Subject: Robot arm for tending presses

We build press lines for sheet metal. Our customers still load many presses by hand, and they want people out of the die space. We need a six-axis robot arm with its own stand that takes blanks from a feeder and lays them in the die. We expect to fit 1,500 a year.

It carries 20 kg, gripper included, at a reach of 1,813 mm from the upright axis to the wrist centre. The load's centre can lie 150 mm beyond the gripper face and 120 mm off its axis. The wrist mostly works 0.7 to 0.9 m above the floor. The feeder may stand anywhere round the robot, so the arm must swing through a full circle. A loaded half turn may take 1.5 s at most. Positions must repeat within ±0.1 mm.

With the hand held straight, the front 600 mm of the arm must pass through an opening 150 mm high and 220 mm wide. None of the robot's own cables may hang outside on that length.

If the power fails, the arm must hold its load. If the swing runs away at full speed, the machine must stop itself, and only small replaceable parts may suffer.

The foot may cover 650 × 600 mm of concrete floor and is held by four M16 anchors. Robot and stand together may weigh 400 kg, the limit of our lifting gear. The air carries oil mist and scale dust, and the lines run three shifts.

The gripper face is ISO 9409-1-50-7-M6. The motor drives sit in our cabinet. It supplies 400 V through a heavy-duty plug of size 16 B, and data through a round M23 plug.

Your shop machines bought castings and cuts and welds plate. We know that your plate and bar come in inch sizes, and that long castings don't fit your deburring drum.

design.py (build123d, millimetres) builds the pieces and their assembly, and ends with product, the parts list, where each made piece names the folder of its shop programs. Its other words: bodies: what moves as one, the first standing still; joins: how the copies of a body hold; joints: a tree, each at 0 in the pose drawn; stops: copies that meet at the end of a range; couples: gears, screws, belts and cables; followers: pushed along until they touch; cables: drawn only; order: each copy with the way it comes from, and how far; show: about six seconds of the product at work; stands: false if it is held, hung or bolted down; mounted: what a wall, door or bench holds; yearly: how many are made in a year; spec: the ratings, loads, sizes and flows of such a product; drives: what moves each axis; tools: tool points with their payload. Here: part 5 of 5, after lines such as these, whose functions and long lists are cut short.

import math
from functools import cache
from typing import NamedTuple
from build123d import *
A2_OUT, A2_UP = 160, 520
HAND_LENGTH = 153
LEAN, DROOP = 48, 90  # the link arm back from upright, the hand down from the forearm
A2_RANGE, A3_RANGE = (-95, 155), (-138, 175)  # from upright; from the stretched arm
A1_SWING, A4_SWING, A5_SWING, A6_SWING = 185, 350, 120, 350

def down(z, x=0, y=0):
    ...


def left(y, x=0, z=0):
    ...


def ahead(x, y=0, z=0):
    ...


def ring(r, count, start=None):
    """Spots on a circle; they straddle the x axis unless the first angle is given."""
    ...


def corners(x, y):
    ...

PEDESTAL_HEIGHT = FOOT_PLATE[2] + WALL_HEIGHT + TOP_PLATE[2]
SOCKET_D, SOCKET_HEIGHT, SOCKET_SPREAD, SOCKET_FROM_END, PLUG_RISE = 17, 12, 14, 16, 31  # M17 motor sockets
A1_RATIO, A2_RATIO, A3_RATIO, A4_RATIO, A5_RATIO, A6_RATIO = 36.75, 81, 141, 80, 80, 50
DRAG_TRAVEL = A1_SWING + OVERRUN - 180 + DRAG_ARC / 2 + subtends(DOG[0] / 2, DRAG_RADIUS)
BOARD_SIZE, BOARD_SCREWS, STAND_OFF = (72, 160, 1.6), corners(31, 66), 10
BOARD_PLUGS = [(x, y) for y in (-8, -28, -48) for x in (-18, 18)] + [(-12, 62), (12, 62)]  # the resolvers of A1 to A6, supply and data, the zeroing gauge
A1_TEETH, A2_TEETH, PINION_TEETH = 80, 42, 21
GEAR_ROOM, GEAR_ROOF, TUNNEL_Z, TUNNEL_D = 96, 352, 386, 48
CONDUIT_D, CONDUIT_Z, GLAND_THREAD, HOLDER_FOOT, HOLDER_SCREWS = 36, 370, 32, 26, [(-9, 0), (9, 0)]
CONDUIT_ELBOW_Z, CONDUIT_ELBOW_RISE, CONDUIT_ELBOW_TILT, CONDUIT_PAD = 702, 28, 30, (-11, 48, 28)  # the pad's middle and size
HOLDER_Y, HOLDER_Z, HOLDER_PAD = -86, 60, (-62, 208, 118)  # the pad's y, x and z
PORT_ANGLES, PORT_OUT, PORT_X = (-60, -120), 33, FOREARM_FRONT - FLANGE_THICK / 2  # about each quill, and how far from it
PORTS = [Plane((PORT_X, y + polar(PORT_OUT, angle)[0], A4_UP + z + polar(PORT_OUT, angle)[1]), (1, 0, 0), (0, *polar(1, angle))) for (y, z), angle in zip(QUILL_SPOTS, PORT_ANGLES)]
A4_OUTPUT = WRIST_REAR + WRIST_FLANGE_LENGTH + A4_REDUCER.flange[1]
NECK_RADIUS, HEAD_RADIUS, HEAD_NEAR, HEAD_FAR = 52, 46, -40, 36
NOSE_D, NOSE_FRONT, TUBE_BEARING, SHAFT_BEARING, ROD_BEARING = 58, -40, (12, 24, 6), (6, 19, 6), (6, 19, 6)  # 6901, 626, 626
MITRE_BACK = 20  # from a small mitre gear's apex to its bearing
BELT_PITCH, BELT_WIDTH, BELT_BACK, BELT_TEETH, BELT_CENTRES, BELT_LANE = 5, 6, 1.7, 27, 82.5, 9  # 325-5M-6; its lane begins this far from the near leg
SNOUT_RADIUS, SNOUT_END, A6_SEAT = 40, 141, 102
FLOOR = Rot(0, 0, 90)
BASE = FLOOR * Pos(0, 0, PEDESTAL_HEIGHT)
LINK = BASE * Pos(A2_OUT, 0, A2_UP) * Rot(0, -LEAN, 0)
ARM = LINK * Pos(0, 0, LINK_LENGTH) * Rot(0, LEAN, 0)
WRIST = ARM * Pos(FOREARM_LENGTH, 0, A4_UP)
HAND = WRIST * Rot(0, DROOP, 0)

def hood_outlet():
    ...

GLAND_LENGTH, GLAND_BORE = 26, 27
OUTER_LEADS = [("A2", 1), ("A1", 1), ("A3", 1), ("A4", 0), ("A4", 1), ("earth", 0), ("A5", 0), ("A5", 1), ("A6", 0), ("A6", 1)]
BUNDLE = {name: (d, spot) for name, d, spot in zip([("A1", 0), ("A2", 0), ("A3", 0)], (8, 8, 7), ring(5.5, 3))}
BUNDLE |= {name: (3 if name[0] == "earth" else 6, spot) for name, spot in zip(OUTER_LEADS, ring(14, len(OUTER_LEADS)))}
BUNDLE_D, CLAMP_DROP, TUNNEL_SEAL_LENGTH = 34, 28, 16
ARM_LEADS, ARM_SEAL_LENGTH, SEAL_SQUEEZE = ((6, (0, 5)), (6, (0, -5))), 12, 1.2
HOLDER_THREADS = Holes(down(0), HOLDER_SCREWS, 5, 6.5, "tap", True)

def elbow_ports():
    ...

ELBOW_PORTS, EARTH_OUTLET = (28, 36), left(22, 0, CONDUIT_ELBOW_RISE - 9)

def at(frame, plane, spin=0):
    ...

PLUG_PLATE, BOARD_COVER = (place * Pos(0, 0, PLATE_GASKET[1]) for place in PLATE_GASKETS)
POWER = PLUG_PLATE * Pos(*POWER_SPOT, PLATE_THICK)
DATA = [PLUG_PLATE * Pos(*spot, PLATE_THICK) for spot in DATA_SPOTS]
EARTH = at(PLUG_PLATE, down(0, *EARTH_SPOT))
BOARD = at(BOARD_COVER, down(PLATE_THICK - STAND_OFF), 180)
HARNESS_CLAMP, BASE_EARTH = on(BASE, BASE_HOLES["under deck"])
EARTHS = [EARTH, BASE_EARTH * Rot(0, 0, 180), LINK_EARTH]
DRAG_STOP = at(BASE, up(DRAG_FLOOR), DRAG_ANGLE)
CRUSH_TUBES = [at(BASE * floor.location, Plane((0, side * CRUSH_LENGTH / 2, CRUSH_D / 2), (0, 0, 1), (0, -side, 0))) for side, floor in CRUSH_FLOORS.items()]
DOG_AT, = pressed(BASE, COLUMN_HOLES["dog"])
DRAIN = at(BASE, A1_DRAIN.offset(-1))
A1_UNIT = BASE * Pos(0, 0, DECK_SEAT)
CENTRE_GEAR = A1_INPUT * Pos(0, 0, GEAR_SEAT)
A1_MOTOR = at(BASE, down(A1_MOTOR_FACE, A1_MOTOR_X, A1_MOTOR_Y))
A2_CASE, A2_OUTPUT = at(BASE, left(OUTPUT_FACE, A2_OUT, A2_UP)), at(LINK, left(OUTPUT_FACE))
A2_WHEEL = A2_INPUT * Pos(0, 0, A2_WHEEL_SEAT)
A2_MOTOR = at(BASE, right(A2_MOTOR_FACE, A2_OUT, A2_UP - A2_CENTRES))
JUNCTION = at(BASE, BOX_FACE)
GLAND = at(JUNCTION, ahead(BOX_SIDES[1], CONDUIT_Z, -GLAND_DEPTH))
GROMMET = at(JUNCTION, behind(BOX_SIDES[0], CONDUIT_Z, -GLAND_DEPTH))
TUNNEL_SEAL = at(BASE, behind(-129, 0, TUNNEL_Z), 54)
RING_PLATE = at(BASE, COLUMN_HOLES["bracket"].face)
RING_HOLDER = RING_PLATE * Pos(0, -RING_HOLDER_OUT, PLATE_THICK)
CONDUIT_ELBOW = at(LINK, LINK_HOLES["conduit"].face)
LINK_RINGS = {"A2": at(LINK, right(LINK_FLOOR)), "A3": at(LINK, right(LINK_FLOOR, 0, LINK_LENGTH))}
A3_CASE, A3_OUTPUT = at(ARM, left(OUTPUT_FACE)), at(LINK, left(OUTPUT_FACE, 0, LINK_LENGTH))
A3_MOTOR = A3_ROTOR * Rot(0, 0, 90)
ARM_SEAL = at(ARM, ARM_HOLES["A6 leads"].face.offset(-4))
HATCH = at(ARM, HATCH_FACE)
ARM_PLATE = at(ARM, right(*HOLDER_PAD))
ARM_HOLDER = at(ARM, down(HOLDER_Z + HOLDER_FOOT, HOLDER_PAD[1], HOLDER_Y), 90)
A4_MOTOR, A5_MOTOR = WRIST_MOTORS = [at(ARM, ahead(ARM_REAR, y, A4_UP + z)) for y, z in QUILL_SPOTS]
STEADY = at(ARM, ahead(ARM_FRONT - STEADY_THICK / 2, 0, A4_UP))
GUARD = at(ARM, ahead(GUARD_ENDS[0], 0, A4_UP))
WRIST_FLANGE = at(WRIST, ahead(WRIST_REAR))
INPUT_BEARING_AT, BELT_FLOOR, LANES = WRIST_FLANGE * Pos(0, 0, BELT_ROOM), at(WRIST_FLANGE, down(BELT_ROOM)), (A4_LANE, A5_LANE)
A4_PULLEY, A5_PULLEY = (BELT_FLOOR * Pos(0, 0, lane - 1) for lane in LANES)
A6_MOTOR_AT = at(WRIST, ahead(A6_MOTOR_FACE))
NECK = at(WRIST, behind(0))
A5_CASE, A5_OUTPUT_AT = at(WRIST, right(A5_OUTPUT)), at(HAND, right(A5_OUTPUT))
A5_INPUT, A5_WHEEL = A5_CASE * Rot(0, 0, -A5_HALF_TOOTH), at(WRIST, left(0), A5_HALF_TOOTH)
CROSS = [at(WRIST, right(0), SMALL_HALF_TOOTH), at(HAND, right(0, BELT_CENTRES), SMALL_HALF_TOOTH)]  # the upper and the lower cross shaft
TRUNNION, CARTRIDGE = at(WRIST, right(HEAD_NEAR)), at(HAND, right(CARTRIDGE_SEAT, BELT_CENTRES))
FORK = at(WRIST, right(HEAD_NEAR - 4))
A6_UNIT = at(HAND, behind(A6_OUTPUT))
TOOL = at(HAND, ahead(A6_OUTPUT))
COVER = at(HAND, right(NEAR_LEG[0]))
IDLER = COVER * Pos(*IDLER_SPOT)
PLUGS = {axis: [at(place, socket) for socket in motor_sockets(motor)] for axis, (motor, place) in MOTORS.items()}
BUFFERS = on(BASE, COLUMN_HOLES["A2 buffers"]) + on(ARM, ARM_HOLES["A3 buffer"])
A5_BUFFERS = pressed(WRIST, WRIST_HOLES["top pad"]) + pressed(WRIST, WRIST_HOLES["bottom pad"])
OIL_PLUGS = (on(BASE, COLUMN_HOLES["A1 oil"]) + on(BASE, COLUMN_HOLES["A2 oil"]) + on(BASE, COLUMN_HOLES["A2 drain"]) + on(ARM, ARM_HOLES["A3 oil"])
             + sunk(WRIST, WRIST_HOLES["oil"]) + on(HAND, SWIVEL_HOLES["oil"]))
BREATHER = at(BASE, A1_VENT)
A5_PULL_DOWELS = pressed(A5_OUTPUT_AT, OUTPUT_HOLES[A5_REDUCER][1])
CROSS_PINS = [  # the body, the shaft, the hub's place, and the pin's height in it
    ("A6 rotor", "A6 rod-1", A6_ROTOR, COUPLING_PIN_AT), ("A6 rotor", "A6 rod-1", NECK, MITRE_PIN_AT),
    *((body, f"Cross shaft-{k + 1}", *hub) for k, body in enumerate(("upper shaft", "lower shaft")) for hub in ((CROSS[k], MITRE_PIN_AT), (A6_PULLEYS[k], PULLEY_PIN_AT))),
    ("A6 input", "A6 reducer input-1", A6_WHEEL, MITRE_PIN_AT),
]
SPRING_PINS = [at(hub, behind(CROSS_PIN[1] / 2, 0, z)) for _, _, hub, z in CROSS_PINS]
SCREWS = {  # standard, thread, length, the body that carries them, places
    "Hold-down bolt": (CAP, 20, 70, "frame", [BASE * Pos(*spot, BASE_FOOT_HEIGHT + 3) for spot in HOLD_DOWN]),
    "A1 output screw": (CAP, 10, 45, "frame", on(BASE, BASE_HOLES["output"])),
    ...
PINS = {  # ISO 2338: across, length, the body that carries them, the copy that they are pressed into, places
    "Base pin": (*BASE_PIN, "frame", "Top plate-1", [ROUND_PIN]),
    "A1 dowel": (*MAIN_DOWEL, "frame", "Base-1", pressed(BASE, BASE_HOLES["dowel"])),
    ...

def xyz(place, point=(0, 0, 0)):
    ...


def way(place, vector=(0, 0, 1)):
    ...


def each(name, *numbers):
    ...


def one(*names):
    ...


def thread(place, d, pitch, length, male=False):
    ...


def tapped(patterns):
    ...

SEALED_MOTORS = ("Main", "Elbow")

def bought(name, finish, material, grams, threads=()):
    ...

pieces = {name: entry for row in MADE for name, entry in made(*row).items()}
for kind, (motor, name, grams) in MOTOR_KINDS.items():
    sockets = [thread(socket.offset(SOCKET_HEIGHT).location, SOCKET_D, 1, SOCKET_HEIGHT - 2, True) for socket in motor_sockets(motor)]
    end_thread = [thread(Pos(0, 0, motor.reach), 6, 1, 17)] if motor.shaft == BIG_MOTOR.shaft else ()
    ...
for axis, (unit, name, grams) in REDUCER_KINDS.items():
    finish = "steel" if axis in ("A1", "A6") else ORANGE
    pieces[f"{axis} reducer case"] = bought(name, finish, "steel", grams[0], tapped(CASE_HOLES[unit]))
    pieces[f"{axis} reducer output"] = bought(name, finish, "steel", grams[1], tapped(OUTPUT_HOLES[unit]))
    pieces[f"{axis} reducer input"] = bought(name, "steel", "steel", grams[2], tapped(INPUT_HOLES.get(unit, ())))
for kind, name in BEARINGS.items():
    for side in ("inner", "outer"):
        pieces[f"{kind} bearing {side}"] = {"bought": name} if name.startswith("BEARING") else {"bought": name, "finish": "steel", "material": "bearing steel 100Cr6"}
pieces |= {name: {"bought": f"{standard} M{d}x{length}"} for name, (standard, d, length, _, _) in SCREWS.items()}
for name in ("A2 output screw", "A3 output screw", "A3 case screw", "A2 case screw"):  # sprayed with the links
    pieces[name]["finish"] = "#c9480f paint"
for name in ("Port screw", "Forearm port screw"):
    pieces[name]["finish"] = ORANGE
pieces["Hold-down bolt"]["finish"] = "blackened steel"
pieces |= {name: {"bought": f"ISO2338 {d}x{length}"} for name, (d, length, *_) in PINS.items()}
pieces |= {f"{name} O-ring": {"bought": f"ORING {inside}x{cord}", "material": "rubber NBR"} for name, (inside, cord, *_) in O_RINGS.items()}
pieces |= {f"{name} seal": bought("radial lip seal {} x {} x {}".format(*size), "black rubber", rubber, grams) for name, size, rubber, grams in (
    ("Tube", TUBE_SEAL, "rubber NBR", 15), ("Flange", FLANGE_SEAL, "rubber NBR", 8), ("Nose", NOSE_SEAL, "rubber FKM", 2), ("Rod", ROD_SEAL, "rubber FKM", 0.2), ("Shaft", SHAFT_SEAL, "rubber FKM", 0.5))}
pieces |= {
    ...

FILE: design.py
    "Deck plug": bought("socket plug M8 with thread sealant", "blackened steel", "steel", 2, [thread(Pos(), 8, 1.25, 8, True)]),
    "Oil plug": bought("magnetic screw plug M8 with sealing face", "zinc steel", "steel", 6, [thread(Pos(), 8, 1.25, 8, True)]),
    "Conduit gland": bought("conduit gland M32 for corrugated conduit 36", "zinc steel", "brass", 110, [thread(Pos(), GLAND_THREAD, 1.5, 9, True)]),
    "Gland nut": bought("lock nut M32 x 1.5", "zinc steel", "brass", 10, [thread(Pos(0, 0, 4), GLAND_THREAD, 1.5, 4)]),
    "Grommet": bought("cable grommet for a 25 hole", "black rubber", "rubber EPDM", 3),
    "Conduit holder": bought("conduit holder for corrugated conduit 36, with brass inserts M5", "black plastic", "PA6", 35, tapped([HOLDER_THREADS])),
    "Conduit elbow": bought("flanged elbow for corrugated conduit 36", "black plastic", "PA6", 60),
    "Short belt": bought("toothed belt 10 AT3 / 150, polyurethane with steel cords", "black rubber", "rubber PU", 4),
    "Swivel belt": bought("toothed belt 325-5M-6", "black rubber", "rubber CR", 8),
    "A5 mitre pinion": bought("hardened spiral mitre gear, module 1.5, 32 teeth, with hub, finish-bored", "blackened steel", "steel", 105),
    "A5 mitre wheel": bought("hardened spiral mitre gear, module 1.5, 32 teeth, D bore", "blackened steel", "steel", 80),
    "A6 mitre gear": bought("hardened mitre gear, module 1, 20 teeth", "blackened steel", "steel", 14),
}


def motor_parts(kind, k=1):
    return [f"{kind} {part}-{k}" for part in ["motor", "brake", "resolver"] + ["seal"] * (kind in SEALED_MOTORS)]


def reducer(axis):
    return one(*(f"{axis} reducer {part}" for part in ("case", "output", "input")))


def bearing(kind, *numbers):
    return each(f"{kind} bearing inner", *numbers) + each(f"{kind} bearing outer", *numbers)


bodies = {
    "frame": [],
    "drag stop": one("Drag stop"),
    "column": one("Column", "Dog", "A1 reducer case", "A1 O-ring", "Tube seal", "Breather", "Pinion bearing outer", "A2 reducer case", "A2 O-ring", "Junction box", "Junction cover", "Conduit gland", "Gland nut", "Grommet", "Tunnel grommet", "Ring bracket", "Conduit holder")
    + motor_parts("Main", 1) + motor_parts("Main", 2) + each("Motor O-ring", 1, 2) + each("Stop pin", 1, 2) + each("Buffer", 1, 2) + each("Oil plug", 1, 2, 3, 4) + each("Angled plug", 1, 2, 3, 4) + each("Earth lock washer", 4, 5),
    "A1 gear": one("A1 reducer input", "Centre gear"),
    "A1 rotor": one("Main rotor", "A1 pinion", "Pinion bearing inner", "Pinion circlip"),
    "A2 gear": one("A2 reducer input", "A2 wheel"),
    "A2 rotor": ["Main rotor-2", "A2 pinion-1"],
    "link arm": one("Link arm", "A2 reducer output", "A3 reducer output", "A2 pressure ring", "A3 pressure ring", "Conduit elbow") + ["Earth lock washer-3", "Earth lug-3"],
    "arm": one("Arm housing", "A3 reducer case", "A3 O-ring", "Arm grommet", "Arm bracket", "Gauge bracket", "Steady plate", "Guard tube", "Forearm", "Hatch gasket", "Hatch cover", "Wrist flange", "A4 post", "A5 post", "Input bearing outer", "Motor bracket", "A4 reducer case")
    + ["Motor O-ring-3", "Conduit holder-2", "Tube bearing outer-2", "Stop pin-3", "Buffer-3"] + motor_parts("Elbow") + motor_parts("Wrist", 1) + motor_parts("Wrist", 2) + motor_parts("Flange") + each("Oil plug", 5, 6, 7)
    + each("Angled plug", *range(5, 11)) + each("Straight plug", 1, 2) + each("Quill bearing outer", 1, 2) + each("Pulley bearing inner", 1, 2, 3, 4) + each("Short belt", 1, 2),
    "A3 rotor": one("Elbow rotor", "A3 reducer input"),
    "A4 rotor": one("Wrist rotor", "Quill coupling", "Quill", "Steady sleeve", "Quill bearing inner", "A4 drive pulley") + each("Pulley bearing outer", 1, 2),
    "A5 rotor": ["Wrist rotor-2", "Quill coupling-2", "Quill-2", "Steady sleeve-2", "Quill bearing inner-2", "A5 drive pulley-1"] + each("Pulley bearing outer", 3, 4),
    "A4 input": one("A4 reducer input", "A4 pulley", "Input bearing inner"),
    "wrist": one("Wrist body", "A4 reducer output", "Bearing nose", "Bearing retainer", "Nose seal", "Tube bearing outer", "A5 reducer case", "A5 O-ring", "Trunnion", "Cartridge O-ring", "Shaft seal", "Fork bearing inner")
    + each("Shaft bearing outer", 1, 2) + each("A5 buffer", 1, 2) + each("Oil plug", 8, 9),
    "A5 tube": one("A5 tube", "A5 pulley", "A5 mitre pinion", "Rod bearing outer", "Rod seal") + each("Tube bearing inner", 1, 2) + each("Circlip", 1, 2, 3),
    "A5 input": one("A5 reducer input", "A5 mitre wheel"),
    "A6 rotor": one("Flange rotor", "Rod coupling", "A6 rod", "Rod bearing inner", "A6 mitre gear"),
    "upper shaft": ["Cross shaft-1", "A6 mitre gear-2", "A6 pulley-1"] + each("Shaft bearing inner", 1, 2),
    "swivel": one("Swivel", "A5 reducer output", "Fork bearing outer", "Cartridge", "Swivel belt", "Idler post", "Idler bearing inner", "Cover gasket", "Belt cover", "A6 reducer case", "A6 O-ring", "Flange seal")
    + ["Cartridge O-ring-2", "Shaft seal-2", "Oil plug-10"] + each("A5 dowel", 1, 2) + each("Shaft bearing outer", 3, 4),
    "lower shaft": ["Cross shaft-2", "A6 mitre gear-3", "A6 lower pulley-1"] + each("Shaft bearing inner", 3, 4),
    "idler": one("Idler bearing outer"),
    "A6 input": ["A6 reducer input-1", "A6 mitre gear-4"],
    "flange": one("Tool flange", "A6 reducer output"),
}
for name, body in [(name, row[3]) for name, row in SCREWS.items()] + [(name, row[2]) for name, row in PINS.items()]:
    bodies[body] += each(name)
for k, (body, *_) in enumerate(CROSS_PINS, 1):
    bodies[body] += each("Spring pin", k)

WALLS = each("Side wall", 1, 2) + one("Front wall", "Rear wall")
BEARING_SEATS = [  # kind, number, and the shaft and the housing that it is tight in; None where its ring floats
    ("Pinion", 1, "A1 pinion-1", "Column-1"), ("Rod", 1, "A6 rod-1", "A5 mitre pinion-1"), ("Fork", 1, None, "Swivel-1"), ("Idler", 1, "Idler post-1"),
    ("Quill", 1, "Steady sleeve-1", "Steady plate-1"), ("Quill", 2, "Steady sleeve-2", "Steady plate-1"),
    *(("Pulley", k, None, f"{axis} drive pulley-1") for k, axis in enumerate(("A4", "A4", "A5", "A5"), 1)), ("Input", 1, "A4 reducer input-1", "Wrist flange-1"),
    ("Tube", 1, "A5 tube-1", "Bearing nose-1"), ("Tube", 2, "A5 tube-1", None),
    *(("Shaft", k, "Cross shaft-1", "Trunnion-1") for k in (1, 2)), *(("Shaft", k, "Cross shaft-2", "Cartridge-1") for k in (3, 4)),
]
PRESSED_IN = [  # a piece, and what each of its copies is pressed into or onto
    ("Tube seal", "Column"), ("Flange seal", "Swivel"), ("Nose seal", "Bearing nose"), ("Rod seal", "A5 mitre pinion"), ("Shaft seal", "Trunnion", "Cartridge"),
    ("Bearing nose", "Wrist body"), ("A4 pulley", "A4 reducer input"), ("A5 pulley", "A5 tube"), ("A5 mitre pinion", "A5 tube"), ("A5 dowel", "A5 reducer output", "A5 reducer output"),
    ("Stop pin", "Column", "Column", "Arm housing"), ("Dog", "Column"), ("Diamond pin", "Top plate"), ("Crush tube pin", "Base", "Base"), ("A5 buffer", "Wrist body", "Wrist body"),
    ("Tube liner", "Cable tube"), ("Tunnel grommet", "Column"), ("Arm grommet", "Arm housing"),
]
joins = [
    *([wall, plate_, "weld"] for wall in WALLS for plate_ in one("Foot plate", "Top plate")),  # MAG fillet welds
    *([end, side, "weld"] for end in WALLS[2:] for side in WALLS[:2]),
    *([nut, "Top plate-1", "weld"] for nut in each("Hold-down nut", 1, 2, 3, 4)),
    *([pin, row[3], "press"] for name, row in PINS.items() for pin in each(name)),
    *([f"{kind} bearing {side}-{k}", mate, "press"] for kind, k, *mates in BEARING_SEATS for side, mate in zip(("inner", "outer"), mates) if mate),
    *([post, "Board cover-1", "press"] for post in each("Stand-off", 1, 2, 3, 4)),
    *([f"Spring pin-{k}", shaft, "press"] for k, (_, shaft, *_) in enumerate(CROSS_PINS, 1)),
    *([f"{piece}-{k}", f"{mate}-1", "press"] for piece, *mates in PRESSED_IN for k, mate in enumerate(mates, 1)),
    *([f"Buffer-{k}", f"Stop pin-{k}", "press"] for k in (1, 2, 3)),
    *([f"{piece}-{k}", f"Crush tube-{k}", "press"] for piece in ("A1 buffer", "Crush tube pin") for k in (1, 2)),
    *([clip, "A5 tube-1", "snap"] for clip in each("Circlip", 1, 2, 3)), ["Pinion circlip-1", "A1 pinion-1", "snap"],
    ["Grommet-1", "Junction box-1", "snap"], ["Guard tube-1", "Steady plate-1", "glue"],  # retaining compound
]


def hinge(name, parent, child, place, limits=None):
    return {"name": name, "type": "hinge", "on": parent, "moves": child, "at": xyz(place), "axis": way(place), **({"range": list(limits)} if limits else {})}


def rotor(name, parent, place):
    return hinge(name, parent, name, place)


A3_POSE = 90 + LEAN
# A1, A2, A3 and A5 meet their buffers just past their ranges. A4 and A6 carry no lead, and may turn on.
joints = [
    hinge("A1", "frame", "column", A1_UNIT, (-A1_SWING, A1_SWING)),
    hinge("A2", "column", "link arm", at(BASE, left(0, A2_OUT, A2_UP)), [limit + LEAN for limit in A2_RANGE]),
    hinge("A3", "link arm", "arm", at(ARM, left(0)), [limit - A3_POSE for limit in A3_RANGE]),
    hinge("A4", "arm", "wrist", at(WRIST, ahead(A4_OUTPUT)), (-A4_SWING, A4_SWING)),
    hinge("A5", "wrist", "swivel", at(WRIST, left(0)), (-A5_SWING - DROOP, A5_SWING - DROOP)),
    hinge("A6", "swivel", "flange", TOOL, (-A6_SWING, A6_SWING)),
    hinge("drag stop", "frame", "drag stop", DRAG_STOP, (-round(DRAG_TRAVEL, 2), round(DRAG_TRAVEL, 2))),
    rotor("A1 gear", "column", CENTRE_GEAR), rotor("A1 rotor", "column", at(A1_MOTOR, down(0))),
    rotor("A2 gear", "column", A2_WHEEL), rotor("A2 rotor", "column", at(A2_MOTOR, down(0))),
    rotor("A3 rotor", "arm", at(ARM, left(0))),
    rotor("A4 input", "arm", A4_PULLEY), rotor("A4 rotor", "arm", A4_MOTOR),
    rotor("A5 input", "wrist", A5_WHEEL * Pos(0, 0, HEAD_FAR)), rotor("A5 tube", "wrist", at(WRIST, ahead(NOSE_FRONT))), rotor("A5 rotor", "arm", A5_MOTOR),
    rotor("A6 input", "swivel", at(HAND, ahead(A6_SEAT))), rotor("lower shaft", "swivel", CARTRIDGE), rotor("upper shaft", "wrist", TRUNNION), rotor("A6 rotor", "wrist", at(WRIST, ahead(-MITRE_BACK))),
    rotor("idler", "swivel", IDLER * Pos(0, 0, BELT_LANE)),
]
stops = [{"joint": "drag stop", "at": side * round(DRAG_TRAVEL, 2), "between": ["Drag stop-1", buffer]} for side, buffer in zip((-1, 1), each("A1 buffer", 1, 2))]
followers = [{"joint": "drag stop", "between": one("Drag stop", "Dog"), "pushed": True}]


def geared(follows, drive, ratio, *between):
    return {"follows": follows, "drive": drive, "ratio": ratio, "between": list(between)}


def reduced(follows, axis, ratio):
    return geared(follows, axis, ratio, *one(f"{axis} reducer input", f"{axis} reducer output")) | {"unit": True}


def belted(follows, drive, belt, *between):
    return {"follows": follows, "drive": drive, "between": list(between), "belt": belt}


# Each wrist train is given with the other axes still. A4 also turns A5 and A6, and A5 turns A6, which the controller takes out
# The eccentric posts of their drive pulleys tension the short belts, and an eccentric idler the swivel belt.
couples = [
    reduced("A1 gear", "A1", A1_RATIO), geared("A1 rotor", "A1 gear", -A1_TEETH / PINION_TEETH, "A1 pinion-1", "Centre gear-1"),
    reduced("A2 gear", "A2", A2_RATIO), geared("A2 rotor", "A2 gear", -A2_TEETH / PINION_TEETH, "A2 pinion-1", "A2 wheel-1"),
    reduced("A3 rotor", "A3", -A3_RATIO),
    reduced("A4 input", "A4", -A4_RATIO), belted("A4 rotor", "A4 input", "Short belt-1", "A4 drive pulley-1", "A4 pulley-1"),
    reduced("A5 input", "A5", -A5_RATIO), geared("A5 tube", "A5 input", 1, "A5 mitre pinion-1", "A5 mitre wheel-1"), belted("A5 rotor", "A5 tube", "Short belt-2", "A5 drive pulley-1", "A5 pulley-1"),
    reduced("A6 input", "A6", -A6_RATIO), geared("lower shaft", "A6 input", -1, "A6 mitre gear-3", "A6 mitre gear-4"),
    belted("upper shaft", "lower shaft", "Swivel belt-1", "A6 pulley-1", "A6 lower pulley-1"), geared("A6 rotor", "upper shaft", 1, "A6 mitre gear-1", "A6 mitre gear-2"),
    belted("idler", "lower shaft", "Swivel belt-1", "Idler bearing outer-1", "A6 lower pulley-1") | {"crossed": True},
]


def drive(axis, kind, k, rated, peak, speed, **more):
    return {"joint": axis, "by": [f"{kind} motor-{k}", f"{kind} rotor-{k}"], "rated": rated, "peak": peak, "speed": speed, "brake": True, **more}


# The A6 motor turns with A5 as well as with A4
drives = [
    drive("A1", "Main", 1, 950, 2450, 200), drive("A2", "Main", 2, 1100, 3000, 175), drive("A3", "Elbow", 1, 580, 1500, 190),
    drive("A4", "Wrist", 1, 82, 178, 430), drive("A5", "Wrist", 2, 82, 178, 430, **{"with": "A4"}), drive("A6", "Flange", 1, 27, 60, 630, **{"with": "A4"}),
]


def put(copies, place=None, vector=(0, 0, 1), travel=60):
    """A step of the order: the copies come from this way in the place's own frame."""
    copies = [name if name[0] == "@" or name.rpartition("-")[2].isdigit() else f"{name}-1" for name in ([copies] if isinstance(copies, str) else copies)]
    return {"put": copies, **({"from": way(place, vector), "travel": travel} if place else {})}


def fasten(name, *numbers):
    row = {**SCREWS, **PINS}[name]
    return put(each(name, *numbers), row[-1][numbers[0] - 1 if numbers else 0], travel=(row[2] if name in SCREWS else row[1]) + 3)


def lay_in(name, centre):
    """The screws of a forearm flange are laid into their pockets from the side."""
    places, length = SCREWS[name][-1], SCREWS[name][2]
    middle = Vector(xyz(centre))
    outward = lambda place: Vector((place.position - middle).X, 0, (place.position - middle).Z) * 0.4
    return [{"put": [copy], "path": [way(place, (0, 0, length + 1)), [round(v, 3) for v in outward(place)]]} for copy, place in zip(each(name), places)]


def group(name, *steps):
    return {"group": name, "steps": list(steps)}


def whole_motor(kind, k=1):
    return put(motor_parts(kind, k) + [f"{kind} rotor-{k}"])


def plug_in(axis, *numbers):
    return put(each("Angled plug", *numbers), PLUGS[axis][0], travel=15)


def through_hatch(k, *aside):
    """A plug of the A6 motor passes above the A4 quill."""
    return {"put": each("Straight plug", k), "path": [way(ARM, move) for move in ((-14, 0, 0), *aside, (0, 75, 0))]}


def cross_pin(k):
    return put(f"Spring pin-{k}", SPRING_PINS[k - 1], travel=18)


def cross_shaft(name, k, holder):
    shaft = CROSS[k - 1]
    return group(name, group(f"{name} and bearing", put(f"Cross shaft-{k}"), put(bearing("Shaft", 2 * k), shaft, travel=25)),
                 put(holder), put(f"Cartridge O-ring-{k}", shaft, BACK, 30), put(f"Shaft seal-{k}", shaft, BACK, 15), put(f"@{name} and bearing", shaft, travel=70),
                 put(bearing("Shaft", 2 * k - 1), shaft, BACK, 20), put(f"A6 mitre gear-{k + 1}", shaft, BACK, 20), cross_pin(2 * k + 1))


def wrist_motor(axis, k):
    motor = WRIST_MOTORS[k - 1]
    return [group(f"{axis} motor", whole_motor("Wrist", k), put(f"Quill coupling-{k}", motor), fasten(f"{axis} coupling screw", 1), put(f"Quill-{k}", motor), fasten(f"{axis} coupling screw", 2)),
            put(f"@{axis} motor", motor, BACK, 810), fasten(f"{axis} motor screw")]


def belt_drive(axis, k):
    """The driven pulley, the belt, and the drive pulley on its post, which is then turned to tension the belt."""
    return [group(f"{axis} drive", put(f"{axis} drive pulley"), *(put(bearing("Pulley", row), BELT_FLOOR, BACK, 15) for row in (2 * k, 2 * k - 1)), put(f"{axis} post", BELT_FLOOR, BACK, 15)),
            put(f"{axis} pulley", BELT_FLOOR), put(f"Short belt-{k}", BELT_FLOOR), put(f"@{axis} drive", BELT_FLOOR), fasten("Post screw", k)]


def stops_in(*numbers):
    return [put(each(name, *numbers), BUFFERS[numbers[0] - 1], travel=50) for name in ("Stop pin", "Buffer")]


def crush_stop(k):
    return [group(f"crush tube {k}", put(f"Crush tube-{k}"), put(f"A1 buffer-{k}", CRUSH_TUBES[k - 1], travel=12)), put(f"@crush tube {k}", BASE), put(f"Crush tube pin-{k}", BASE)]


def earth_point(k):
    return [put(f"{name}-{k}", EARTHS[k - 1], travel=15) for name in ("Earth lock washer", "Earth lug")]


BACK = (0, 0, -1)
order = [
    group("top plate", put("Top plate"), put(each("Hold-down nut", 1, 2, 3, 4), FLOOR, BACK, 20)),
    put("Foot plate"), put(WALLS[:2], FLOOR), put(WALLS[2:], FLOOR, travel=260), put("@top plate", FLOOR), fasten("Base pin"), put("Diamond pin", FLOOR, travel=35),
    group("A1 unit", put(reducer("A1")), put("Centre gear", BASE), fasten("Centre gear screw"), put("A1 O-ring", BASE, travel=50)),
    group("deck", put("Base"), fasten("A1 dowel"), put("Deck O-ring", BASE), put("Tube O-ring", BASE, BACK, 220), *crush_stop(1), *crush_stop(2), put("Drag stop", BASE), put("Drain plug", DRAIN, travel=20),
          put(each("Deck plug", 1, 2, 3, 4), BASE, travel=12), fasten("Base screw", 1), fasten("Base screw", 2), put("Harness clamp", HARNESS_CLAMP, travel=15), *earth_point(2), fasten("Base earth screw")),
    group("cable tube", put("Cable tube"), put("Tube liner", BASE, travel=25)),
    group("base", put("Column"), put("Dog", DOG_AT, travel=48), put("Tube seal", BASE, BACK, 80), put("@A1 unit", BASE, BACK, 80), fasten("A1 case screw"),
          put("@deck", BASE, BACK, 80), fasten("A1 output screw"), put("@cable tube", BASE, BACK, 380), fasten("Tube screw")),
    put("@base", BASE), put(each("Hold-down washer", 1, 2, 3, 4), BASE, travel=10), fasten("Hold-down bolt"),
    group("A2 unit", put(reducer("A2")), put("A2 O-ring", A2_CASE, travel=30), put("A2 wheel", A2_CASE), fasten("A2 wheel screw")),
    put("@A2 unit", A2_CASE, BACK), fasten("A2 case screw"), *stops_in(1, 2),
    group("A2 motor", whole_motor("Main", 2), put("Motor O-ring-2", A2_MOTOR), put("A2 pinion", A2_MOTOR), fasten("A2 pinion screw")),
    put("@A2 motor", A2_MOTOR, BACK, 90), fasten("A2 motor screw"),
    # a sleeve presses the pinion's bearing home by its outer ring, and the motor then slides in on its key
    group("A1 pinion", put("A1 pinion"), put(bearing("Pinion", 1), A1_MOTOR, BACK, 70), put("Pinion circlip", A1_MOTOR, BACK)), put("@A1 pinion", A1_MOTOR, BACK, 150),
    group("A1 motor", whole_motor("Main", 1), put("Motor O-ring-1", A1_MOTOR)),
    put("@A1 motor", A1_MOTOR, BACK), fasten("A1 motor screw"), put(each("Oil plug", 1, 2, 3, 4), OIL_PLUGS[0], travel=12), put("Breather", BREATHER, travel=12),
    group("link arm", put("Link arm"), fasten("A2 dowel"), fasten("A3 dowel")),
    put("@link arm", A2_CASE, BACK), put("A2 pressure ring", LINK_RINGS["A2"], travel=100), fasten("A2 output screw"),
    group("A3 unit", put(reducer("A3")), put("A3 O-ring", A3_CASE, travel=80)),
    group("steady", put("Steady plate"), put(bearing("Quill", 1, 2), STEADY, BACK, 15), put(each("Steady sleeve", 1, 2), STEADY, BACK, 15), put("Guard tube", STEADY, travel=65)),
    group("forearm", put("Forearm"), fasten("Forearm pin")),
    # the quills go in first, so that the steady plate and the wrist are threaded onto their noses in full view;
    # the leads of A6 go up through their hole and the loose guard tube, plug first, while the arm housing is still open
    group("arm", put("Arm housing"), put("@A3 unit", A3_CASE, BACK, 90), fasten("A3 case screw"), *stops_in(3), put(each("Oil plug", 5, 6, 7), OIL_PLUGS[4], travel=12),
          fasten("Gauge bracket pin"), put("Gauge bracket", ARM, BACK, 15), fasten("Gauge bracket screw"),
          group("A3 motor", whole_motor("Elbow"), put("Motor O-ring-3", A3_MOTOR)), put("@A3 motor", A3_MOTOR, BACK), fasten("A3 motor screw"),
          group("arm holder", put("Arm bracket"), put("Conduit holder-2", ARM_HOLDER, travel=10), fasten("Arm holder screw")), put("@arm holder", ARM_PLATE, travel=20), fasten("Arm bracket screw"),
          *wrist_motor("A4", 1), *wrist_motor("A5", 2), put("@steady", STEADY, travel=470), fasten("Steady screw"), put("@forearm", STEADY, travel=420), *lay_in("Forearm screw", STEADY)),
    put("@arm", A3_CASE, travel=40), put("A3 pressure ring", LINK_RINGS["A3"], travel=80), fasten("A3 output screw"), *earth_point(3), fasten("Link earth screw"),
    group("A4 unit", put(reducer("A4"))),
    group("A5 tube", put("A5 tube"), put("Circlip-1", NECK, BACK, 20), put(bearing("Tube", 1), NECK, BACK, 20)),
    group("A5 shaft", put("Bearing nose"), put("Nose seal", NECK, BACK, 18), put("@A5 tube", NECK, BACK, 140), put("Bearing retainer", NECK, BACK, 15), fasten("Retainer screw"), put("A5 mitre pinion", NECK, BACK, 20),
          put("Rod seal", NECK, BACK, 15), put(bearing("Rod", 1), NECK, BACK, 10)),
    group("wrist body", put("Wrist body"), fasten("A4 dowel"), put("@A5 shaft", NECK, travel=70),
          *(put(f"A5 buffer-{k}", place, travel=12) for k, place in enumerate(A5_BUFFERS, 1)), put(each("Oil plug", 8, 9), OIL_PLUGS[7], travel=12)),
    group("A6 rod", put("Rod coupling"), put("A6 rod", A6_MOTOR_AT), cross_pin(1)),
    group("A6 motor", whole_motor("Flange")),
    group("A5 unit", put(reducer("A5")), put("A5 O-ring", A5_CASE, travel=15), put("A5 mitre wheel", A5_CASE, travel=15), fasten("A5 wheel screw")),
    group("A6 unit", put(reducer("A6")), put("A6 O-ring", A6_UNIT, travel=20), put("A6 mitre gear-4", A6_UNIT, travel=20), cross_pin(7)),
    group("tool flange", put("Tool flange"), fasten("A6 dowel")),
    cross_shaft("upper shaft", 1, "Trunnion"), cross_shaft("lower shaft", 2, "Cartridge"), group("idler", put("Idler post"), put(bearing("Idler", 1), IDLER, BACK, 20)),
    group("swivel", put("Swivel"), put(bearing("Fork", 1), FORK, travel=20)),
    group("wrist", put("Wrist flange"), put(bearing("Input", 1), BELT_FLOOR), fasten("Bracket pin"), fasten("Wrist pin"), put("@A4 unit", WRIST_FLANGE), fasten("A4 case screw"),
          *belt_drive("A4", 1), put("@wrist body", WRIST_FLANGE, travel=120), fasten("Wrist body bolt"), put("Circlip-2", BELT_FLOOR), *belt_drive("A5", 2),
          put(bearing("Tube", 2), BELT_FLOOR, travel=15), put("Circlip-3", BELT_FLOOR, travel=10), put("Motor bracket", BELT_FLOOR), fasten("Bracket screw"),
          put("@A6 rod", BELT_FLOOR, travel=210), put("@A6 motor", BELT_FLOOR, travel=30), fasten("A6 motor screw"),
          {"put": ["A6 mitre gear-1"], "path": [way(WRIST, (13, 0, 0)), way(WRIST, (0, 70, 0))]}, put("Spring pin-2", SPRING_PINS[1], BACK), put("@A5 unit", A5_CASE, BACK, 40), fasten("A5 case screw"),
          put("@swivel", HAND, (1, 0, 0), 110), put(each("A5 dowel", 1, 2), A5_PULL_DOWELS[0], travel=30), fasten("A5 output screw"), put("@upper shaft", TRUNNION), fasten("Trunnion screw"),
          put("@A6 unit", TOOL), fasten("A6 case screw"), put("@lower shaft", CARTRIDGE), fasten("Cartridge screw"), put("Oil plug-10", OIL_PLUGS[9], travel=30), put("A6 pulley", COVER, travel=25), cross_pin(4),
          put("Swivel belt", COVER, travel=25), put("A6 lower pulley", COVER, travel=25), cross_pin(6), put("@idler", COVER, travel=25), fasten("Idler screw"),
          put("Cover gasket", COVER, travel=30), put("Belt cover", COVER, travel=30), fasten("Cover screw"), fasten("Port screw"), put("Flange seal", TOOL, travel=15), put("@tool flange", TOOL, travel=20), fasten("Flange screw")),
    put("@wrist", WRIST_FLANGE, travel=250), *lay_in("Wrist screw", WRIST_FLANGE),
    *(put(f"{axis} pulley screw", at(ARM, face), travel=PORT_OUT) for axis, face in zip(("A4", "A5"), PORTS)), fasten("Forearm port screw", 1), fasten("Forearm port screw", 2),
    through_hatch(2, (0, 0, 24)), through_hatch(1), put("Hatch gasket", HATCH, travel=10), put("Hatch cover", HATCH, travel=10), fasten("Hatch screw"),
    put("Conduit elbow", CONDUIT_ELBOW, travel=90), fasten("Conduit elbow screw"),
    group("ring holder", put("Ring bracket"), put("Conduit holder-1", RING_HOLDER, travel=10), fasten("Ring holder screw")), put("@ring holder", RING_PLATE, travel=20), fasten("Ring bracket screw"),
    group("junction", put("Junction box"), put("Conduit gland", GLAND, travel=15), put("Gland nut", GLAND, BACK, 15), put("Grommet", GROMMET, travel=10)),
    put("Tunnel grommet", TUNNEL_SEAL, travel=20), put("Arm grommet", ARM_SEAL, travel=18), put("@junction", JUNCTION), put("Junction cover", JUNCTION),
    put(each("Earth lock washer", 4, 5), JUNCTION, travel=10), fasten("Junction screw"),
    *(plug_in(f"A{k}", 2 * k - 1, 2 * k) for k in range(1, 6)),
    group("board", put("Board cover"), put(each("Stand-off", 1, 2, 3, 4), BOARD_COVER, travel=15), put("Resolver board", BOARD, travel=10), fasten("Board screw")),
    put(each("Plate gasket", 1, 2), BOARD_COVER, travel=10), put("@board", BOARD_COVER), fasten("Board cover screw"),
    group("plug plate", put("Plug plate"), put(["Power socket", "Power plug"], PLUG_PLATE, travel=30), fasten("Power socket screw"), put(each("Power socket nut", 1, 2, 3, 4), PLUG_PLATE, BACK, 10),
          put(each("Data socket", 1, 2), PLUG_PLATE, travel=20), fasten("Data socket screw"),
          put("Earth washer", PLUG_PLATE, travel=10), fasten("Earth screw"), *earth_point(1), put("Earth nut", EARTH, travel=15)),
    put("@plug plate", PLUG_PLATE), fasten("Plug plate screw"), put(["Data plug", "Dust cap"], PLUG_PLATE, travel=20),
]


def lead(d, finish, *points):
    """A cable through points, each (body, frame, place, heading)."""
    return {"d": d, "finish": finish, "through": [[body, xyz(frame, place), way(frame, Vector(heading).normalized())] for body, frame, place, heading in points]}


def path(body, frame, *points):
    return [(body, frame, place, heading) for place, heading in points]


X, Y, Z, AFT = (1, 0, 0), (0, 1, 0), (0, 0, 1), (-1, 0, 0)
LEAD_FINISH, EARTH_FINISH = ("black rubber", "#20262a plastic"), "#9bb52a plastic"


def sections(start, points):
    """Cuts across a bundle at the points of its middle. Each is the one before, turned the shortest way, so that the leads lie untwisted."""
    across, before, cuts = Vector(way(start, X)), Vector(way(start)), []
    for body, frame, place, heading in points:
        now = Vector(way(frame, Vector(heading).normalized()))
        across, before = across - (before + now) * (across.dot(now) / (1 + before.dot(now))), now
        cuts.append((body, Plane(xyz(frame, place), across, now).location))
    return cuts


def strand(cuts, spot):
    return [(body, cut, (*spot, 0), Z) for body, cut in cuts]


# From the clamp under the deck to the tunnel's grommet the leads lie free for 1.1 m, in a loop and up the tube: A1 twists them by 170 degrees a metre
BASE_LOOP = (path("frame", HARNESS_CLAMP, ((-12, 0, CLAMP_DROP), X), ((12, 0, CLAMP_DROP), X))
             + path("frame", BASE, ((112, 0, 140), (0, 1, -0.25)), ((0, 112, 92), (-1, 0, -0.25)), ((-105, 22, 54), (0, -1, -0.2)), ((-42, -48, 44), (1, 0.15, 0.15)), ((0, 0, 140), Z))
             + path("column", BASE, ((0, 0, 346), Z), ((-40, 0, TUNNEL_Z), AFT)) + path("column", TUNNEL_SEAL, ((0, 0, -TUNNEL_SEAL_LENGTH), Z), ((0, 0, 0), Z)))
# The first conduit runs from the gland round the ring, into the hub of the link arm and up inside it.
LOWER_CONDUIT = (path("column", GLAND, ((0, 0, GLAND_LENGTH), Z)) + path("column", RING_HOLDER, ((-18, 0, HOLDER_FOOT), X), ((18, 0, HOLDER_FOOT), X)) + path("column", BASE, ((150, -246, 452), (0.25, -0.1, 1)))
                 + path("link arm", LINK, ((0, -186, 70), (0, 0.3, 1)), ((0, -176, 190), Z), ((0, -170, 620), Z)) + path("link arm", CONDUIT_ELBOW, ((0, -ELBOW_PORTS[0], CONDUIT_ELBOW_RISE), Y)))
# The second stands out in a free bow, 480 long, from the elbow to the holder under the arm: enough for all of A3's range
CONDUIT_END = -40
UPPER_CONDUIT = (path("link arm", at(CONDUIT_ELBOW, elbow_ports()[1]), ((0, 0, ELBOW_PORTS[1]), Z)) + path("link arm", ARM, ((12, -281, -15), (-0.14, -0.88, 0.46)))
                 + path("arm", ARM, ((60, -330, 42), (0.9, 0.1, 0.42)), ((164, -244, 50), (0.58, 0.82, 0)), ((HOLDER_PAD[1], HOLDER_Y - 18, HOLDER_Z), Y), ((HOLDER_PAD[1], CONDUIT_END, HOLDER_Z), Y)))
IN_BASE = sections(TUNNEL_SEAL, BASE_LOOP[::-1])[::-1]
IN_CONDUIT = sections(TUNNEL_SEAL, path("column", JUNCTION, ((0, CONDUIT_Z + 6, -14), X)) + path("column", GLAND, ((0, 0, -9), Z)) + LOWER_CONDUIT + UPPER_CONDUIT)
CONDUIT_SPOTS = {("A3", 0): (0, 0)} | dict(zip(OUTER_LEADS[2:], ring(8.2, 8, 60)))


def from_socket(k):
    return path("frame", POWER, ((8 * (-1) ** k, 24 - 12 * (k // 2), -18), BACK))


def from_earth_pin(side):
    return path("frame", POWER, ((0, side * 34, -18), BACK))


def into_lug(body, k):
    return path(body, EARTHS[k], ((18, 0, 2.9), AFT))


def from_board(k):
    return path("frame", BOARD, ((*BOARD_PLUGS[k], BOARD_SIZE[2]), Z))


def round_the_column(k):
    """The leads of A1 and A2 leave the junction box through its grommet."""
    u, v = corners(4.3, 4.3)[k]
    return path("column", GROMMET, ((u, v, 0), Z)) + path("column", BASE, ((-150 - 2 * u, 116 + 2 * u, 368 + v), (1, 1, 0)))


def along_the_arm(k):
    y, z = 30 + 8 * (k % 2), 74 + 8 * (k // 2)
    return path("arm", ARM, ((160, y, z), AFT), ((-76, y, z), AFT))


def into_forearm(k):
    """Up through the arm's grommet, and along the guard tube."""
    _, (u, v) = ARM_LEADS[k]
    return path("arm", ARM_SEAL, ((u, v, 0), BACK), ((u, v, -ARM_SEAL_LENGTH), BACK)) + path("arm", GUARD, ((-v, 0, 0), Z), ((-v, 0, 150), Z))


LAST_STRETCH = {  # from the tunnel or the conduit's end to the plug
    ("A1", 0): round_the_column(0) + path("column", BASE, ((-94, 147, 440), Z)),
    ("A1", 1): round_the_column(1) + path("column", BASE, ((-66, 147, 450), Z)),
    ("A2", 0): round_the_column(2) + path("column", BASE, ((-40, 160, 364), X), ((110, 136, 372), X)),
    ("A2", 1): round_the_column(3) + path("column", BASE, ((-40, 150, 364), X), ((130, 128, 372), X)),
    **{("A3", k): path("arm", ARM, ((196, 14, 44 - 8 * k), (-0.4, 1, -0.4)), ((130, 52, 14 - 28 * k), AFT)) for k in (0, 1)},
    **{(f"A{4 + k // 2}", k % 2): along_the_arm(k) for k in range(4)},
    **{("A6", k): into_forearm(k) for k in (0, 1)},
}

def motor_lead(axis, k):
    (d, spot), number, in_column = BUNDLE[axis, k], int(axis[1]) - 1, axis in ("A1", "A2")
    plug = path("column" if in_column else "arm", PLUGS[axis][1 - k if in_column else k], ((0, 0, 40), BACK) if axis == "A6" else ((36, 0, PLUG_RISE), AFT))
    conduit = [] if in_column else strand(IN_CONDUIT, CONDUIT_SPOTS[axis, k])
    return lead(d, LEAD_FINISH[k], *(from_socket, from_board)[k](number), *strand(IN_BASE, spot), *conduit, *LAST_STRETCH[axis, k], *plug)


# Rails, all from the cabinet, which holds the fuses, the six drivers, the stop button that cuts them and the lock against restarting:
#   600 V link, 400 V motor phases: 16 A a pin (A1 and A2 14 A peak, A3 9 A, A4 and A5 4 A, A6 2.5 A), by the motor cable and the power socket
#   24 V, 3 A for the six brakes, by the same socket; each brake has two cores in its motor's power lead
#   24 V, 0.3 A for the resolver board, with its data pair, by the first data socket; the second takes the zeroing gauge, on other poles, and its lead ends in a single-row plug, so that neither fits the other's circuit
# Each motor has one unbroken power lead from the power socket (A1 and A2 4 x 1.5, A3 4 x 1, the others 4 x 0.5, each with a brake pair) and one resolver lead from the board.
# A resolver lead has four twisted pairs (4 x 2 x 0.14, screened): excitation, sine, cosine, and the winding's PTC, which the board reads as HEAT.
# The leads come with their motor plugs on, and are threaded from the arm and the column down; their crimped contacts then click into the socket and the board's plugs.
# Protective earth: a lead each to the plug plate, the base and the link arm; column and arm by their motors' earth cores; the junction box by its serrated washers.
cables = [
    lead(20, "#3a3a3a plastic", *path("frame", at(POWER, hood_outlet()), ((0, 0, 70), Z)), *path("frame", BASE, ((-343, -58, -93), (0, 0, -1)), ((-338, -70, -200), (0, -0.25, -1)), ((-352, -190, 10 - PEDESTAL_HEIGHT), (-0.2, -1, 0)))),
    lead(3, EARTH_FINISH, *from_earth_pin(-1), *path("frame", EARTH, ((30, 0, 16), BACK)), *into_lug("frame", 0)),
    lead(3, EARTH_FINISH, *from_earth_pin(1), *into_lug("frame", 1)),
    lead(3, EARTH_FINISH, *from_earth_pin(-1), *strand(IN_BASE, BUNDLE["earth", 0][1]), *strand(IN_CONDUIT[:-len(UPPER_CONDUIT)], CONDUIT_SPOTS["earth", 0]),
         *path("link arm", at(CONDUIT_ELBOW, EARTH_OUTLET), ((0, 0, -8), Z), ((0, 1, 22), Z)), *into_lug("link arm", 2)),
    *(lead(6, LEAD_FINISH[1], *path("frame", DATA[k], ((0, 0, -14), BACK)), *path("frame", BASE, ((-120 + 8 * k, 0, 185), Y)), *path("frame", BOARD, ((*BOARD_PLUGS[k - 2], BOARD_SIZE[2]), BACK))) for k in (0, 1)),
    *(motor_lead(*name) for name in LAST_STRETCH),
    lead(CONDUIT_D, "black plastic", *LOWER_CONDUIT),
    lead(CONDUIT_D, "black plastic", *UPPER_CONDUIT),
]

product = {
    "name": "Six-axis press-tending robot, 20 kg at 1813 mm",
    "yearly": 1500,
    "pieces": pieces,
    "bodies": bodies,
    "joins": joins,
    "joints": joints,
    "stops": stops,
    "followers": followers,
    "couples": couples,
    "drives": drives,
    # A5 and A6 hold the 20 kg with its centre 150 beyond the flange and 120 off its axis
    "tools": [{"on": "Tool flange-1", "at": xyz(HAND, (HAND_LENGTH, 0, 0)), "payload_kg": 20}],
    "cables": cables,
    "order": order,
    "show": [
        {"move": {"A1": 60, "A2": 70, "A3": -35, "A5": -35}, "seconds": 1.4},
        {"move": {"A1": 60, "A2": 40, "A3": -20, "A5": -20, "A6": 90}, "seconds": 0.7},
        {"move": {"A1": -130, "A2": 30, "A3": -25, "A4": 90, "A5": -60, "A6": -120}, "seconds": 1.5},
        {"move": {"A1": -130, "A2": 90, "A3": -80, "A4": 0, "A5": -10, "A6": -270}, "seconds": 1.2},
        {"move": {"A1": 0, "A2": 0, "A3": 0, "A4": 0, "A5": 0, "A6": 0}, "seconds": 1.5},
    ],
    "stands": False,
    "mounted": ["Foot plate-1"],
    # 240 kg of robot and 88 kg of pedestal
    "spec": {"grams": 328000, "volts": 400, "mates": [["Tool flange-1", "PCD 50"]]},
}
